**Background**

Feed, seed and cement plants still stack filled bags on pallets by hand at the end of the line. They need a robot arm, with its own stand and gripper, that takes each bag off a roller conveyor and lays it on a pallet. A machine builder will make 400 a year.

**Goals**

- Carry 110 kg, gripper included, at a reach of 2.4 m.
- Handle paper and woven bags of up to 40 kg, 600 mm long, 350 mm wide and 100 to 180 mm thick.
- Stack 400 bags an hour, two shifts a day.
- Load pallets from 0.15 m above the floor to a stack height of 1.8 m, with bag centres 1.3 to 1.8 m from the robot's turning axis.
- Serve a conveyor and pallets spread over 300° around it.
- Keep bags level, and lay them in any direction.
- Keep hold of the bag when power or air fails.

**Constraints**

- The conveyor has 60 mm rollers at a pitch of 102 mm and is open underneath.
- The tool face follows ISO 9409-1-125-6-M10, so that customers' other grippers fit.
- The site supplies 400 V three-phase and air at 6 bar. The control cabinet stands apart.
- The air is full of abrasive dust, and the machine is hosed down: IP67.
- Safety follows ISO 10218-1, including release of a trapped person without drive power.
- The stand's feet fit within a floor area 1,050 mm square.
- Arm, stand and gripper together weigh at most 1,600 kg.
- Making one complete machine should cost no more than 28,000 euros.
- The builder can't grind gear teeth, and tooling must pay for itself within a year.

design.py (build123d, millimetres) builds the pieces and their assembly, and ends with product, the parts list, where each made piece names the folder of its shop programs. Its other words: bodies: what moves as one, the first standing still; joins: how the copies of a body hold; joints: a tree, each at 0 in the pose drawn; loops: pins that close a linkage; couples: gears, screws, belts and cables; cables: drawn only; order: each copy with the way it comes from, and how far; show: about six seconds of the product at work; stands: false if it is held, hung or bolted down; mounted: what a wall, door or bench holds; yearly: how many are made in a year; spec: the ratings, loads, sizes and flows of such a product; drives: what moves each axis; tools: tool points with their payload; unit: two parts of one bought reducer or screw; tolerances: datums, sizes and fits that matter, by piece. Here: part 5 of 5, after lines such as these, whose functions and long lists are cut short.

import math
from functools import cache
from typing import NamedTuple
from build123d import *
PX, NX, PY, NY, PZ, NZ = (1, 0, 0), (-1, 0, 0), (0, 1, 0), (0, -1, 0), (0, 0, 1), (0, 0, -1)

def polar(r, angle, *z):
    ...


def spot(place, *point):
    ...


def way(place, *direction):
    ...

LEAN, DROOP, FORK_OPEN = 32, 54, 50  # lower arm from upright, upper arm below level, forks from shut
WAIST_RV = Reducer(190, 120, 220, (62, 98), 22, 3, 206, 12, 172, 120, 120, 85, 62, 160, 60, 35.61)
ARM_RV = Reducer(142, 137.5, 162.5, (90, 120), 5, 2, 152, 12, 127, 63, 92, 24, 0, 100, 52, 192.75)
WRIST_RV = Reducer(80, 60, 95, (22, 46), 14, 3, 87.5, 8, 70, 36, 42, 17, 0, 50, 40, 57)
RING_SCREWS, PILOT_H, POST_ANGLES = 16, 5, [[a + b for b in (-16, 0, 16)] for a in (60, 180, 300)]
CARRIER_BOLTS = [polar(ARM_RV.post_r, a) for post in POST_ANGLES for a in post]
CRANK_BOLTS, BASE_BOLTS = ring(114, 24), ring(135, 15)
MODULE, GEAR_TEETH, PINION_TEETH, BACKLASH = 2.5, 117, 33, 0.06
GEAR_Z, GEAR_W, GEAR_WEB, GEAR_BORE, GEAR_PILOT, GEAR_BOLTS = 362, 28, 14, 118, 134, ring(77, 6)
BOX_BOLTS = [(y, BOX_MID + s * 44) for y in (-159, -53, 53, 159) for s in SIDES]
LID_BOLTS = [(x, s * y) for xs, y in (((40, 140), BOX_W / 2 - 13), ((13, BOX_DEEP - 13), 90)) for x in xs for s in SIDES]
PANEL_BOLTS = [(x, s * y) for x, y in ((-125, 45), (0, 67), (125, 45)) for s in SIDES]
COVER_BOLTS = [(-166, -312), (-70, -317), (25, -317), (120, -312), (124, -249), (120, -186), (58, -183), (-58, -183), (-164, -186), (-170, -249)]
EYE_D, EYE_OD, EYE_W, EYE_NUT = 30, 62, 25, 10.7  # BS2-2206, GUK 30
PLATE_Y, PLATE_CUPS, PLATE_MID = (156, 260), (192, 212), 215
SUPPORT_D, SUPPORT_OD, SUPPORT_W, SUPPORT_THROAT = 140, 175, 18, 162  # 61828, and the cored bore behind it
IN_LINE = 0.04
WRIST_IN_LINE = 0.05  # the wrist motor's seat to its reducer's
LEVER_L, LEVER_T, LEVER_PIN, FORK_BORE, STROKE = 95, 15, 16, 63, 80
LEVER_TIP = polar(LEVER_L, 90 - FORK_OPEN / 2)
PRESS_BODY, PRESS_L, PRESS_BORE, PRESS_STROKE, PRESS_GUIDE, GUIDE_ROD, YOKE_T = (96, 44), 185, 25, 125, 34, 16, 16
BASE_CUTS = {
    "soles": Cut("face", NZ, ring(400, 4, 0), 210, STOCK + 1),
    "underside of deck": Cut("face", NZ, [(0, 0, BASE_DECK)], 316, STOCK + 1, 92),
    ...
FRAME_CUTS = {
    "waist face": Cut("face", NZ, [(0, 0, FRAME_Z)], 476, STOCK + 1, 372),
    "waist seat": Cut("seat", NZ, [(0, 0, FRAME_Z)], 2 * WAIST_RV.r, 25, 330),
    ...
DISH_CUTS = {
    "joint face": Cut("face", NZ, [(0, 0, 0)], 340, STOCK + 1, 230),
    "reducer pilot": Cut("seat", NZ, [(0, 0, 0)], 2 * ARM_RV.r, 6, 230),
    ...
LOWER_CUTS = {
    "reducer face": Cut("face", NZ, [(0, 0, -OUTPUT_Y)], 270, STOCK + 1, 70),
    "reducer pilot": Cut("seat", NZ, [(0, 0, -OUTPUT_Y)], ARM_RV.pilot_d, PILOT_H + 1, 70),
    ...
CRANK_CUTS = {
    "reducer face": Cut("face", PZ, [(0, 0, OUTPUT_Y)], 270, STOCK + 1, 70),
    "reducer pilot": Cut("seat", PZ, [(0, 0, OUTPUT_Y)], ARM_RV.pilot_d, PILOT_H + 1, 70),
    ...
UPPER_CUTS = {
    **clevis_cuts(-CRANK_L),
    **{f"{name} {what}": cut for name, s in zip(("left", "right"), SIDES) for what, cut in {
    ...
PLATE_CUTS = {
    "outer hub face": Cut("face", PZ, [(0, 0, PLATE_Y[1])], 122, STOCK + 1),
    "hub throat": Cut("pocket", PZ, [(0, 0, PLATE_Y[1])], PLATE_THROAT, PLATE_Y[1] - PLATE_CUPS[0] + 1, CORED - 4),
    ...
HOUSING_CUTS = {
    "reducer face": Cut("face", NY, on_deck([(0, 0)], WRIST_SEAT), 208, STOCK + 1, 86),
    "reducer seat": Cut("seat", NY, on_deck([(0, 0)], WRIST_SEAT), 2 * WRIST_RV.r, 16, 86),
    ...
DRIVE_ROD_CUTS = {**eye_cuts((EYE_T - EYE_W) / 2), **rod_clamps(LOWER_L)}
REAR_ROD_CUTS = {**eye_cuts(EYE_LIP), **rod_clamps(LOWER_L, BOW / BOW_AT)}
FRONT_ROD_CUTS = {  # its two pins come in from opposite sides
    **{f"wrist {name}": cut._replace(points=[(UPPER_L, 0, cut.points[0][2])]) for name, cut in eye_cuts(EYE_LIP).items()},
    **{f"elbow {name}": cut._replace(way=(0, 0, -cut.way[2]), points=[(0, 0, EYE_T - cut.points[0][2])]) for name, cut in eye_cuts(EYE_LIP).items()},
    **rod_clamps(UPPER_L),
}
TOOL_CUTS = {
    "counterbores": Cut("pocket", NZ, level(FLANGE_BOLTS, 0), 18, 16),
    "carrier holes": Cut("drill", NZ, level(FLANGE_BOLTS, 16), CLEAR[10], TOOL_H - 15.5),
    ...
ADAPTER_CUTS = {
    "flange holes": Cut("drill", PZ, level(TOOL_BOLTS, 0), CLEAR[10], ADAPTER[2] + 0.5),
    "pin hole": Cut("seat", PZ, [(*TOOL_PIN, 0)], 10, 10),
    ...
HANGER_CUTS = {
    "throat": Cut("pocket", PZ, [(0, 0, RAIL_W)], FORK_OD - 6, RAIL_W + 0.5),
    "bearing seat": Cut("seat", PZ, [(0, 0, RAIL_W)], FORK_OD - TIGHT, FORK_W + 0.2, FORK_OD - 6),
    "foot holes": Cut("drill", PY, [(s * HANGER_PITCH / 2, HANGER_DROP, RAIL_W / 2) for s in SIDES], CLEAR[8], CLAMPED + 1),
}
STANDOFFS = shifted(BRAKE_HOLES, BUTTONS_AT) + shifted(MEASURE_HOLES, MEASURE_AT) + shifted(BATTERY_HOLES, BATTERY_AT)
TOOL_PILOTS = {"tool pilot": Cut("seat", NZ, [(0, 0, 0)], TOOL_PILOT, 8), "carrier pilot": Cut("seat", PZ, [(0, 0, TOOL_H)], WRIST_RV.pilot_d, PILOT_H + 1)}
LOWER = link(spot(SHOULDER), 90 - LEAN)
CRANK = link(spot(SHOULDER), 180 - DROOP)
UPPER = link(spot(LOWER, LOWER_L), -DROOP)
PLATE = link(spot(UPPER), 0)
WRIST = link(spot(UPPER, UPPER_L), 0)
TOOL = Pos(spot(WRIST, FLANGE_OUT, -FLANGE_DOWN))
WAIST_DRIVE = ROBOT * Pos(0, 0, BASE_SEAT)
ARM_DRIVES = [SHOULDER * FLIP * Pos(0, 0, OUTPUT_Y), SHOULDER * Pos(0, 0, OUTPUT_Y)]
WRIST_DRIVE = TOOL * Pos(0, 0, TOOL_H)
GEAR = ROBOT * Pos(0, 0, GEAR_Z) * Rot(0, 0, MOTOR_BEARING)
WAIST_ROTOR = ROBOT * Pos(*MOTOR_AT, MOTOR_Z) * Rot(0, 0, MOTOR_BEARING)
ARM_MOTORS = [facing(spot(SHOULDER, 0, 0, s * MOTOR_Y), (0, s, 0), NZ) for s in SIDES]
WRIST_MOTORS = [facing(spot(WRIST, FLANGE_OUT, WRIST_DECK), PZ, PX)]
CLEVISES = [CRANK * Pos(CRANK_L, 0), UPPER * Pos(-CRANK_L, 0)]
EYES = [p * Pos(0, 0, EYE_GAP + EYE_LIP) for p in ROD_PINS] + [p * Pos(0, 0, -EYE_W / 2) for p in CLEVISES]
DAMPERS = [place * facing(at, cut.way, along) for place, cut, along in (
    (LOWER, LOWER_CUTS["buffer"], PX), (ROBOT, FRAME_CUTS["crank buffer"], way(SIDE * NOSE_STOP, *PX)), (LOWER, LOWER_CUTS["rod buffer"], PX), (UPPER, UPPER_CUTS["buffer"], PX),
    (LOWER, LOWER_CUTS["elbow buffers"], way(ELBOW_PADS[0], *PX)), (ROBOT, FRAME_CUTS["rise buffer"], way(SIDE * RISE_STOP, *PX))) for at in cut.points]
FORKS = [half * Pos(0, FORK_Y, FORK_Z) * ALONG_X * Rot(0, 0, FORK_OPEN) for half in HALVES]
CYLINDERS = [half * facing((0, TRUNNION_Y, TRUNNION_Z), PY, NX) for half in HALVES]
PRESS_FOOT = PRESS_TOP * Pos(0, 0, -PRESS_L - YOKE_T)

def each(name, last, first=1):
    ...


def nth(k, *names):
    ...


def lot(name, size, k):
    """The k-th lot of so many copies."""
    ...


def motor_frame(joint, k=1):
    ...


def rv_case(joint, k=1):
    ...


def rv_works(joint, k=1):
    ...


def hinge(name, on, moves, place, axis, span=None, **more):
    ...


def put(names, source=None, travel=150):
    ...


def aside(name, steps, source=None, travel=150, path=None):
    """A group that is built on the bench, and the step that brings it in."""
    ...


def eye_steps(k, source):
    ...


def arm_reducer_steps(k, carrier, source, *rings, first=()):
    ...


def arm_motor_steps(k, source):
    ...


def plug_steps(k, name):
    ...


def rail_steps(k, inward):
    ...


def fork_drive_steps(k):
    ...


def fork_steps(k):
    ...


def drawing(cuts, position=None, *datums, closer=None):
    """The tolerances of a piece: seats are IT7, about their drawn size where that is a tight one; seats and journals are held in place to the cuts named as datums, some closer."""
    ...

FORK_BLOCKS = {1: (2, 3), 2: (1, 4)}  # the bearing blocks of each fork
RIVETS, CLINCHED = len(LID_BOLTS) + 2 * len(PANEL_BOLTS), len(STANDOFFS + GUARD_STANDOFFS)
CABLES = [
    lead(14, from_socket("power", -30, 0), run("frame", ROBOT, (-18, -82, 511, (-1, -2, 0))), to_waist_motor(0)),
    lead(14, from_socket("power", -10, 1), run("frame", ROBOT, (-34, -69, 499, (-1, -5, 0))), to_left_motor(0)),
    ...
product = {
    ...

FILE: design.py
    "joins": [
        *[[f"Pedestal leg-{k}", other, "weld"] for k, tie, web in ((1, 1, 1), (2, 1, 2), (3, 2, 2), (4, 2, 1))  # MIG fillet welds
          for other in ("Pedestal top-1", f"Pedestal sole-{k}", f"Pedestal tie-{tie}", f"Pedestal web-{web}")],
        ["Connector box-1", "Box tray-1", "weld"],  # TIG, tight all round
        *[[name, "Connector box-1", "crimp"] for name in each("Rivet nut", RIVETS)],
        *[[a, b, "press"] for a, b in (
            ("Cable tube-1", "Base-1"), ("Tube seal-1", "Frame-1"), ("Stop pin-1", "Frame-1"), ("Stop buffer sleeve-1", "Stop pin-1"), ("Entry grommet-1", "Base-1"), ("Harness grommet-1", "Frame-1"),
            ("Support bearing outer ring-1", "Lower arm-1"), ("Tool dowel-1", "Adapter plate-1"), ("Edge guard-1", "Cable tube-1"), ("V-ring-1", "Cable tube-1"), ("Gear bearing inner ring-1", "Centre gear-1"),
            ("Support bearing inner ring-1", "Crank-1"),  # a push fit that lets the bearing float
            ("Clevis pin-1", "Crank-1"), ("Spacer seal-1", "Lower arm-1"), ("Elbow cap-1", "Lower arm-1"),
            *((name, "Elbow plate-1") for name in ("Plate seal-1", "Plate cap-1", *each("Plate bearing cup", 2))),
            *((name, "Upper arm-1") for name in ("Elbow stub-1", "Elbow shaft-1", "Wrist shaft-1", "Clevis pin-2")),
            *((name, "Board cover-1") for name in each("Standoff", CLINCHED)),  # clinched
            *((name, "Wrist housing-1") for name in each("Wrist cap", 2)),
            *zip(each("Rod pin", 4), ("Frame-1", "Elbow plate-1", "Elbow plate-1", "Wrist housing-1")),
            *((name, host) for k, host in enumerate(("Lower arm-1", "Wrist housing-1"), 1) for name in lot("Taper bearing cup", 2, k) + lot("Shaft seal", 2, k)),
            *((name, host) for k, host in enumerate(("Rear rod-1", "Front rod-1", "Drive rod-1"), 1) for name in lot("Eye bearing outer ring", 2, k)),
            *((name, host) for k, host in enumerate(("Rear rod-1", "Front rod-1"), 1) for name in lot("Eye cap", 2, k)),
            *zip(each("Fork bearing outer ring", 4), each("Bearing block", 4)), *zip(each("Trunnion bush", 4), each("Trunnion block", 4)),
            *((f"Fork bearing inner ring-{n}", f"Fork shaft-{k}") for k, blocks in FORK_BLOCKS.items() for n in blocks),
            *((name, f"Gripper rail-{k}") for k in (1, 2) for name in lot("Rail cap", 2, k)))],
        ["Button strip-1", "Board cover-1", "glue"],
        ["Cover gasket-1", "Frame-1", "glue"],  # the gaskets are drawn free; their covers squeeze them by a third
        ["Neck gasket-1", "Base-1", "glue"],
        *[[name, "Connector box-1", "glue"] for name in ("Lid gasket-1", *each("Panel gasket", 2))],
    ],
    "joints": [  # the controller keeps 25 to 155 degrees between the arms; run with axis 2 at rest
        hinge("axis 1", "base", "frame", WAIST_DRIVE * Pos(0, 0, WAIST_RV.length / 2), PZ, [-165, 165]),
        hinge("axis 2", "frame", "lower arm", ARM_DRIVES[0], NY, [-40 - LEAN, 85 - LEAN], after={"axis 3": 22.5 - DROOP}),
        hinge("axis 3", "frame", "crank", ARM_DRIVES[1], NY, [-20 - DROOP, 120 - DROOP], after={"axis 2": 50 - LEAN}),
        hinge("elbow", "lower arm", "upper arm", UPPER, NY),
        hinge("drive rod foot", "crank", "drive rod", CLEVISES[0], NY),
        hinge("plate pivot", "upper arm", "elbow plate", PLATE * Pos(0, 0, PLATE_MID), NY),
        hinge("rear rod foot", "frame", "rear rod", EYES[0], NY),
        hinge("wrist pivot", "upper arm", "wrist", WRIST, NY),
        hinge("front rod head", "elbow plate", "front rod", EYES[2], NY),
        hinge("axis 4", "wrist", "gripper", WRIST_DRIVE, PZ, [-300, 300]),
        hinge("waist input", "frame", "waist input", GEAR, PZ),
        hinge("waist rotor", "frame", "waist rotor", WAIST_ROTOR, PZ),
        hinge("lower arm rotor", "frame", "lower arm rotor", ARM_MOTORS[0], NY),
        hinge("crank rotor", "frame", "crank rotor", ARM_MOTORS[1], NY),
        hinge("wrist rotor", "wrist", "wrist rotor", WRIST_MOTORS[0], PZ),
        *[joint for k, (fork, cylinder) in enumerate(zip(FORKS, CYLINDERS), 1) for joint in (
            hinge(f"fork {k}", "gripper", f"fork {k}", fork, way(fork, *PZ)),
            hinge(f"trunnion {k}", "gripper", f"cylinder {k}", cylinder, way(fork, *PZ)),
            {"name": f"stroke {k}", "type": "slide", "on": f"cylinder {k}", "moves": f"piston {k}", "at": spot(cylinder), "axis": way(cylinder, *PZ), "range": [0, STROKE]})],
        {"name": "press", "type": "slide", "on": "gripper", "moves": "press", "at": spot(PRESS_FOOT), "axis": NZ, "range": [0, PRESS_STROKE]},
    ],
    "loops": [
        {"between": ["drive rod", "upper arm"], "at": spot(CLEVISES[1]), "axis": NY},
        {"between": ["rear rod", "elbow plate"], "at": spot(EYES[1], 0, 0, EYE_W / 2), "axis": NY},
        {"between": ["front rod", "wrist"], "at": spot(EYES[3], 0, 0, EYE_W / 2), "axis": NY},
        *[{"between": [f"piston {k}", f"fork {k}"], "at": spot(fork, *LEVER_TIP), "axis": PX} for k, fork in enumerate(FORKS, 1)],
    ],
    "couples": [
        {"follows": "waist input", "drive": "axis 1", "ratio": -WAIST_RV.ratio, "between": ["Waist input tube-1", "Waist reducer carrier-1"], "unit": True},
        {"follows": "waist rotor", "drive": "waist input", "ratio": -GEAR_TEETH / PINION_TEETH, "between": ["Waist pinion-1", "Centre gear-1"]},
        {"follows": "lower arm rotor", "drive": "axis 2", "ratio": ARM_RV.ratio, "between": ["Arm input gear-1", "Lower arm carrier-1"], "unit": True},
        {"follows": "crank rotor", "drive": "axis 3", "ratio": ARM_RV.ratio, "between": ["Arm input gear-2", "Crank carrier-1"], "unit": True},
        {"follows": "wrist rotor", "drive": "axis 4", "ratio": WRIST_RV.ratio, "between": ["Wrist input gear-1", "Wrist reducer carrier-1"], "unit": True},
    ],
    "drives": [  # motor torque x ratio x 0.85, and top speeds, at which the torque is less; the cylinders at 6 bar on their weaker stroke
        {"joint": "axis 1", "by": ["Waist stator-1", "Waist rotor-1"], "rated": 2150, "peak": 6400, "speed": 145, "brake": True},
        {"joint": "axis 2", "by": ["Arm stator-1", "Arm rotor-1"], "rated": 3930, "peak": 7860, "speed": 110, "brake": True},
        {"joint": "axis 3", "by": ["Arm stator-2", "Arm rotor-2"], "rated": 3930, "peak": 7860, "speed": 120, "brake": True},
        {"joint": "axis 4", "by": ["Wrist stator-1", "Wrist rotor-1"], "rated": 290, "peak": 870, "speed": 400, "brake": True},
        *[{"joint": f"stroke {k}", "by": nth(k, "Fork cylinder", "Fork piston"), "rated": 1500, "peak": 1680, "speed": 270} for k in (1, 2)],
        {"joint": "press", "by": ["Press cylinder-1", "Press piston-1"], "rated": 220, "peak": 245, "speed": 300},
    ],
    "tools": [{"on": "Tool flange-1", "at": spot(TOOL), "payload_kg": 110}],
    # Supply rails. Drivers, contactors and the two-channel stop circuit, which cuts the drives, drops the brakes and lets off the air, are in the cabinet.
    #   400 V three-phase from the cabinet's four drivers, by the power socket and the motor plugs: axes 1 to 3 take 13 A, 36 A at peak (4 x 4 mm2,
    #     cables 1 to 3); axis 4 takes 4 A, 12 A at peak (4 x 1.5 mm2, cable 4). The fourth core of each is the earth, and the base has its own (39).
    #   24 V, 4 A for the brakes and 0.2 A for the measuring board, with its RS-485 line, by the signal socket (cable 5).
    #   Each motor's brake hangs on the brake release board, its resolver and thermistor on the measuring board (cables 6 to 9);
    #     the brake cores of cables 5 to 9 branch off to plugs of their own (32 to 36).
    #   7.2 V from the backup battery keeps the measuring board's turn counts (37, 38). When the mains fail it reads on at full rate, with 0.18 A, until the motors
    #     have stood for 5 s: 0.3 mAh each time. Then it sleeps on 0.18 mA, for 20 months without mains.
    #   24 V, 0.5 A and the fieldbus for the gripper by the signal socket (cable 10), and air at 6 bar by the coupling (hose 11), go on in the conduit (12):
    #     the air to the regulator (13) and the valves (14), the cable to the valves' bus node (15) and on to the input box (16).
    #   Valves to the fork cylinders (hoses 17 to 20), whose check valves keep the forks shut without air (pilots 21, 22), and to the press cylinder (23, 24).
    #   Six reed switches (25 to 30) and the pressure switch (31) to the input box.
    #   The waist's oil drains round the cable tube and through a hose (40) to the plug in the base's front.
    "cables": CABLES,
    "order": [  # the harness is drawn in and the four gearboxes are filled with oil along the way
        put(each("Pedestal sole", 4)), put(each("Pedestal leg", 4), PZ), put("Pedestal tie-1", NY), put("Pedestal tie-2", PY), put("Pedestal web-1", NX), put("Pedestal web-2", PX),
        put("Pedestal top-1", PZ), put(each("Guide sleeve", 2), PZ),
        *aside("waist", [
            put("Frame-1"), put("Stop pin-1", NZ), put("Stop buffer sleeve-1", NZ), put("Rod pin-1", PY), put("Pin screw-1", PY), put("Harness grommet-1", PY, 40),
            put(each("Short harness clamp", 2), PX), put(["Long harness clamp-1", "Medium harness clamp-1"], PZ),
            *aside("waist reducer", [put([*rv_case("Waist"), *rv_works("Waist"), "Waist reducer carrier-1", "Waist input tube-1"]), put("Waist O-ring-1", PZ), put("Carrier O-ring-1", NZ),
                                     put("Centre gear-1", PZ), put(each("Gear screw", len(GEAR_BOLTS)), PZ), put(nth(1, "Gear bearing inner ring", "Gear bearing outer ring"), PZ)], NZ),
            put(each("Waist ring screw", RING_SCREWS), NZ),
            *aside("foot", [put("Base-1"), *aside("tube", [put("Cable tube-1"), put("Tube O-ring-1", NZ)], PZ), put("Drain nipple-1", NZ), put("Drain nipple-2", PX, 30),
                            put("Drain plug-4", NX), put("Gauge cover-1", PZ), put("Gauge screw-1", PZ)], NZ, 300),
            put(each("Base screw", len(BASE_BOLTS)), NZ, 200), put("Tube seal-1", PZ), put("V-ring-1", PZ), put("Edge guard-1", PZ)], PZ),
        *[{"put": lot(name, 2, k), "path": [(0, 0, 100), polar(400, 90 * k - 45, 0)]} for k in (1, 2, 3, 4) for name in ("Foot washer", "Foot bolt")], put("Eye bolt-1", PZ),
        *aside("waist motor", [put(motor_frame("Waist") + ["Waist rotor-1"]), *[put(name, NZ) for name in nth(1, "Motor O-ring", "Waist pinion", "Pinion washer", "Pinion screw")]], PZ),
        put(lot("Motor screw", 4, 1), PZ, 600), put("Filler plug-3", PZ), put("Filler plug-4", FRAME_CUTS["level plug"].way), put("Drain plug-3", NY),
        put("Shoulder buffer-1", PZ, 40), put("Shoulder buffer-2", PX, 40), *[put(name, way(DAMPERS[1], *PZ), 40) for name in nth(2, "Crank buffer", "Buffer screw")],
        *[put(name, way(DAMPERS[6], *PZ), 40) for name in ("Crank buffer-3", "Buffer screw-7")],
        *arm_reducer_steps(2, "Crank carrier-1", PY),
        {"put": ["Crank-1"], "path": [(0, -8, 0), tuple(Vector(way(CRANK, *PX)) * 400)]}, put(each("Crank screw", len(CRANK_BOLTS)), NY, 80),
        *aside("lower arm", [put("Lower arm-1"), put(["Support bearing outer ring-1", "Support bearing inner ring-1"], PY), put(["Crank buffer-1", "Arm buffer-1"], way(LOWER, *PY)),
                             put(["Buffer screw-1", "Buffer screw-3"], way(LOWER, *PY)), *[put(names, way(DAMPERS[4], *PZ)) for names in (each("Elbow buffer", 2), each("Buffer screw", 6, 5))],
                             {"put": ["Medium harness clamp-2"], "path": [tuple(Vector(way(LOWER, *to)) * far) for to, far in ((PY, 32), (PX, 150), (PY, 160))]},
                             *[put(name, source) for k, source in ((1, NY), (2, PY)) for name in nth(k, "Shaft seal", "Taper bearing cup")]],
               path=[(0, -SUPPORT_W - 2, 0), tuple(Vector(way(LOWER, *PX)) * 450)]),
        *arm_reducer_steps(1, "Lower arm carrier-1", NY, "Carrier O-ring-2", "Inner carrier O-ring-1", first=[put(each("Lower arm screw", len(CARRIER_BOLTS)), NY)]),
        *arm_motor_steps(1, NY), *arm_motor_steps(2, PY), *[step for k in (1, 2, 3) for step in plug_steps(k, f"Motor plug-{k}")],
        put("Upper arm-1", way(LOWER, *PX), 250), put(["Arm buffer-2", "Medium harness clamp-3"], way(UPPER, *PY)), put("Buffer screw-4", way(UPPER, *PY)),
        *[put(name, NY) for name in nth(1, "Elbow stub", "Stub screw", "Taper bearing cone", "Shaft locknut", "Elbow cap")],
        *[put(name, PY, 250) for name in ("Elbow shaft-1", "Stub screw-2", "Taper bearing cone-2", "Shaft locknut-2", "Seal spacer-1", "Spacer seal-1")],
        *aside("drive rod", [put("Drive rod-1"), *eye_steps(5, PY), *eye_steps(6, PY)], way(CRANK, *PX)),
        put(each("Thrust washer", 8, 5), way(CRANK, *PX)), put(each("Clevis pin", 2), NY), put(each("Clevis sleeve", 2), PY, 70), put(each("Clevis screw", 2), PY, 60),
        *aside("wrist", [
            put("Wrist housing-1"), put("Rod pin-4", PY), put("Pin screw-4", PY), put("Wrist filler plug-1", NX),
            put("Shaft seal-3", NY), put("Taper bearing cup-3", NY), put("Shaft seal-4", PY), put("Taper bearing cup-4", PY),
            *aside("wrist reducer", [put([*rv_case("Wrist"), *rv_works("Wrist"), "Wrist reducer carrier-1"]), put("Wrist O-ring-1", PZ), put("Flange O-ring-1", NZ)], NZ),
            put(each("Wrist ring screw", RING_SCREWS), NZ), put("Tool flange-1", NZ), put(each("Flange screw", 6), NZ), put("Flange plug-1", TOOL_CUTS["plug"].way),
            *aside("wrist motor", [put(motor_frame("Wrist") + ["Wrist rotor-1"]), put(["Wrist motor O-ring-1", "Wrist input gear-1"], NZ), put("Wrist gear screw-1", NX)], PZ, 450),
            put(each("Wrist motor screw", 4), PZ, 450), *plug_steps(4, "Wrist motor plug-1"), put("Hose clip-3", NY), put("Clip screw-3", NY),
            put("Hose mast-1", NX), put(each("Mast screw", 2), NX), put(each("Hose clip", 2), NX), put(each("Clip screw", 2), NX)], way(UPPER, *PX)),
        put("Wrist shaft-1", NY, 260), *[put(name, PY) for name in ("Seal ring-1", "Taper bearing cone-4", "Shaft locknut-4", "Wrist cap-2")],
        *[put(name, NY) for name in ("Taper bearing cone-3", "Shaft locknut-3", "Wrist cap-1")], put("Thrust washer-4", PY),
        *aside("front rod", [put("Front rod-1"), *eye_steps(3, NY), *eye_steps(4, PY)], PY),
        *aside("elbow plate", [put("Elbow plate-1"), put(["Rod pin-2", "Plate bearing cup-2"], PY), put("Pin screw-2", PY), put(["Rod pin-3", "Plate bearing cup-1"], NY),
                               put(["Pin screw-3", "Plate bearing cone-1"], NY), put(["Plate seal-1", "Thrust washer-3"], NY)], PY),
        *[put(name, PY) for name in ("Plate bearing cone-2", "Plate locknut-1", "Plate cap-1")], put(each("Thrust washer", 2), PY),
        *aside("rear rod", [put("Rear rod-1"), *eye_steps(1, PY), *eye_steps(2, PY)], PY),
        *[put(name, NY if k == 3 else PY, 50) for k in (1, 2, 3, 4) for name in nth(k, "Pin locknut", "Eye cap")],
        put("Cover gasket-1", NY, 60),
        *aside("board cover", [put("Board cover-1"), put(each("Standoff", len(STANDOFFS)), NY), put(each("Standoff", CLINCHED, len(STANDOFFS) + 1), PY),
                               put(["Button strip-1", "Vent-1"], NY), put("Bulkhead nut-3", PY), put("Button guard-1", NY), put(each("Guard screw", 2), NY),
                               put(nth(1, "Brake release board", "Measuring board", "Backup battery"), PY), put(each("Board screw", len(STANDOFFS)), PY)], NY, 60),
        put(each("Cover screw", len(COVER_BOLTS)), NY, 40),
        put(["Entry grommet-1", "Neck gasket-1"], PX),
        *aside("box", [put("Box tray-1"), put("Connector box-1", PZ), put([*each("Rivet nut", len(LID_BOLTS)), "Lid gasket-1"], PZ),
                       put(each("Rivet nut", RIVETS, len(LID_BOLTS) + 1) + each("Panel gasket", 2), PX)], PX),
        put([*each("Box screw", len(BOX_BOLTS)), "Earth lug-1"], PX, 250), put("Earth screw-1", PX, 250),
        *aside("connector panel", [put("Connector panel-1"), put(nth(1, "Power socket", "Signal socket", "Air coupling"), PX), put(each("Socket screw", 4), PX),
                                   put(each("Socket nut", 4) + each("Bulkhead nut", 2), NX)], PX),
        put("Blank panel-1", PX), put(each("Panel screw", 2 * len(PANEL_BOLTS)), PX), put("Box lid-1", PZ), put(each("Lid screw", len(LID_BOLTS)), PZ),
        *aside("gripper", [
            *rail_steps(1, NX), *fork_drive_steps(1), *fork_drive_steps(2), *aside("far rail", rail_steps(2, PX), NX), put(each("Rail spacer", 4), PZ),
            *aside("adapter", [put("Adapter plate-1"), put("Tool dowel-1", PZ), put(["Press cylinder-1", "Press piston-1"], NZ), put(each("Cylinder screw", 4), PZ),
                               put(["Valve terminal-1", "Junction box-1"], NZ), put(each("Valve screw", 4), PZ)], PZ, 200),
            put(each("Rail screw", 8), PZ), put("Air regulator-1", PZ), put(each("Regulator screw", 2) + each("Check valve", 2), PZ),
            put(each("Hose clip", 5, 4), NX), put(each("Clip screw", 5, 4), NX), *fork_steps(1), *fork_steps(2)], NZ),
        put(each("Tool screw", 6), NZ, 200), put("Press plate-1", NZ), put(each("Press screw", 4), NZ),
    ],
    "show": [
        {"move": {"axis 2": 10, "axis 3": 6}, "seconds": 0.7},
        {"move": {"stroke 1": STROKE, "stroke 2": STROKE, "press": 90}, "seconds": 0.6},
        {"move": {"axis 2": -18, "axis 3": -34}, "seconds": 0.9},
        {"move": {"axis 1": 95, "axis 4": -95, "axis 2": 5}, "seconds": 1.3},
        {"move": {"axis 2": 30, "axis 3": -2}, "seconds": 0.9},
        {"move": {"stroke 1": 0, "stroke 2": 0, "press": 0}, "seconds": 0.5},
        {"move": {"axis 2": 0, "axis 3": -25}, "seconds": 0.7},
        {"move": {"axis 1": 0, "axis 4": 0, "axis 3": 0}, "seconds": 1.2},
    ],
    "tolerances": {
        **{name: drawing(cuts) for name, cuts in (("Base", BASE_CUTS), ("Bearing block", HANGER_CUTS))},
        "Frame": drawing(FRAME_CUTS, 0.1, "left flange face", "left reducer seat", "waist face", closer={"right reducer seat": IN_LINE}),
        "Lower arm": drawing(LOWER_CUTS, 0.15, "reducer face", "reducer pilot", closer={"support seat": IN_LINE}),
        "Crank": drawing(CRANK_CUTS, 0.15, "reducer face", "journal", closer={"reducer pilot": IN_LINE}),
        "Wrist housing": drawing(HOUSING_CUTS, 0.1, "reducer face", "reducer seat", "right boss face", closer={"motor seat": WRIST_IN_LINE}),
        "Motor flange": drawing(DISH_CUTS, IN_LINE, "joint face", "reducer pilot"),
        **{name: drawing(cuts, 0.15, *datums) for name, cuts, *datums in (  # the lengths of the parallelograms, which keep the flange level
            ("Upper arm", UPPER_CUTS, "left lug face", "left stub seat"), ("Elbow plate", PLATE_CUTS, "outer hub face", "outer cup seat"),
            ("Drive rod", DRIVE_ROD_CUTS, "eye faces", "bearing seats"),
            ("Rear rod", REAR_ROD_CUTS, "eye faces", "bearing seats"), ("Front rod", FRONT_ROD_CUTS, "wrist eye faces", "wrist bearing seats"))},
        "Tool flange": drawing(TOOL_CUTS | TOOL_PILOTS, 0.04),
        "Adapter plate": drawing(ADAPTER_CUTS, 0.04),
    },
    "stands": False,
    "mounted": each("Pedestal sole", 4),  # by sixteen M20 anchors, which belong to the floor
    "spec": {"grams": (925 + 360 + 42) * 1000, "volts": 400, "watts": 4000, "ip": 67},
}
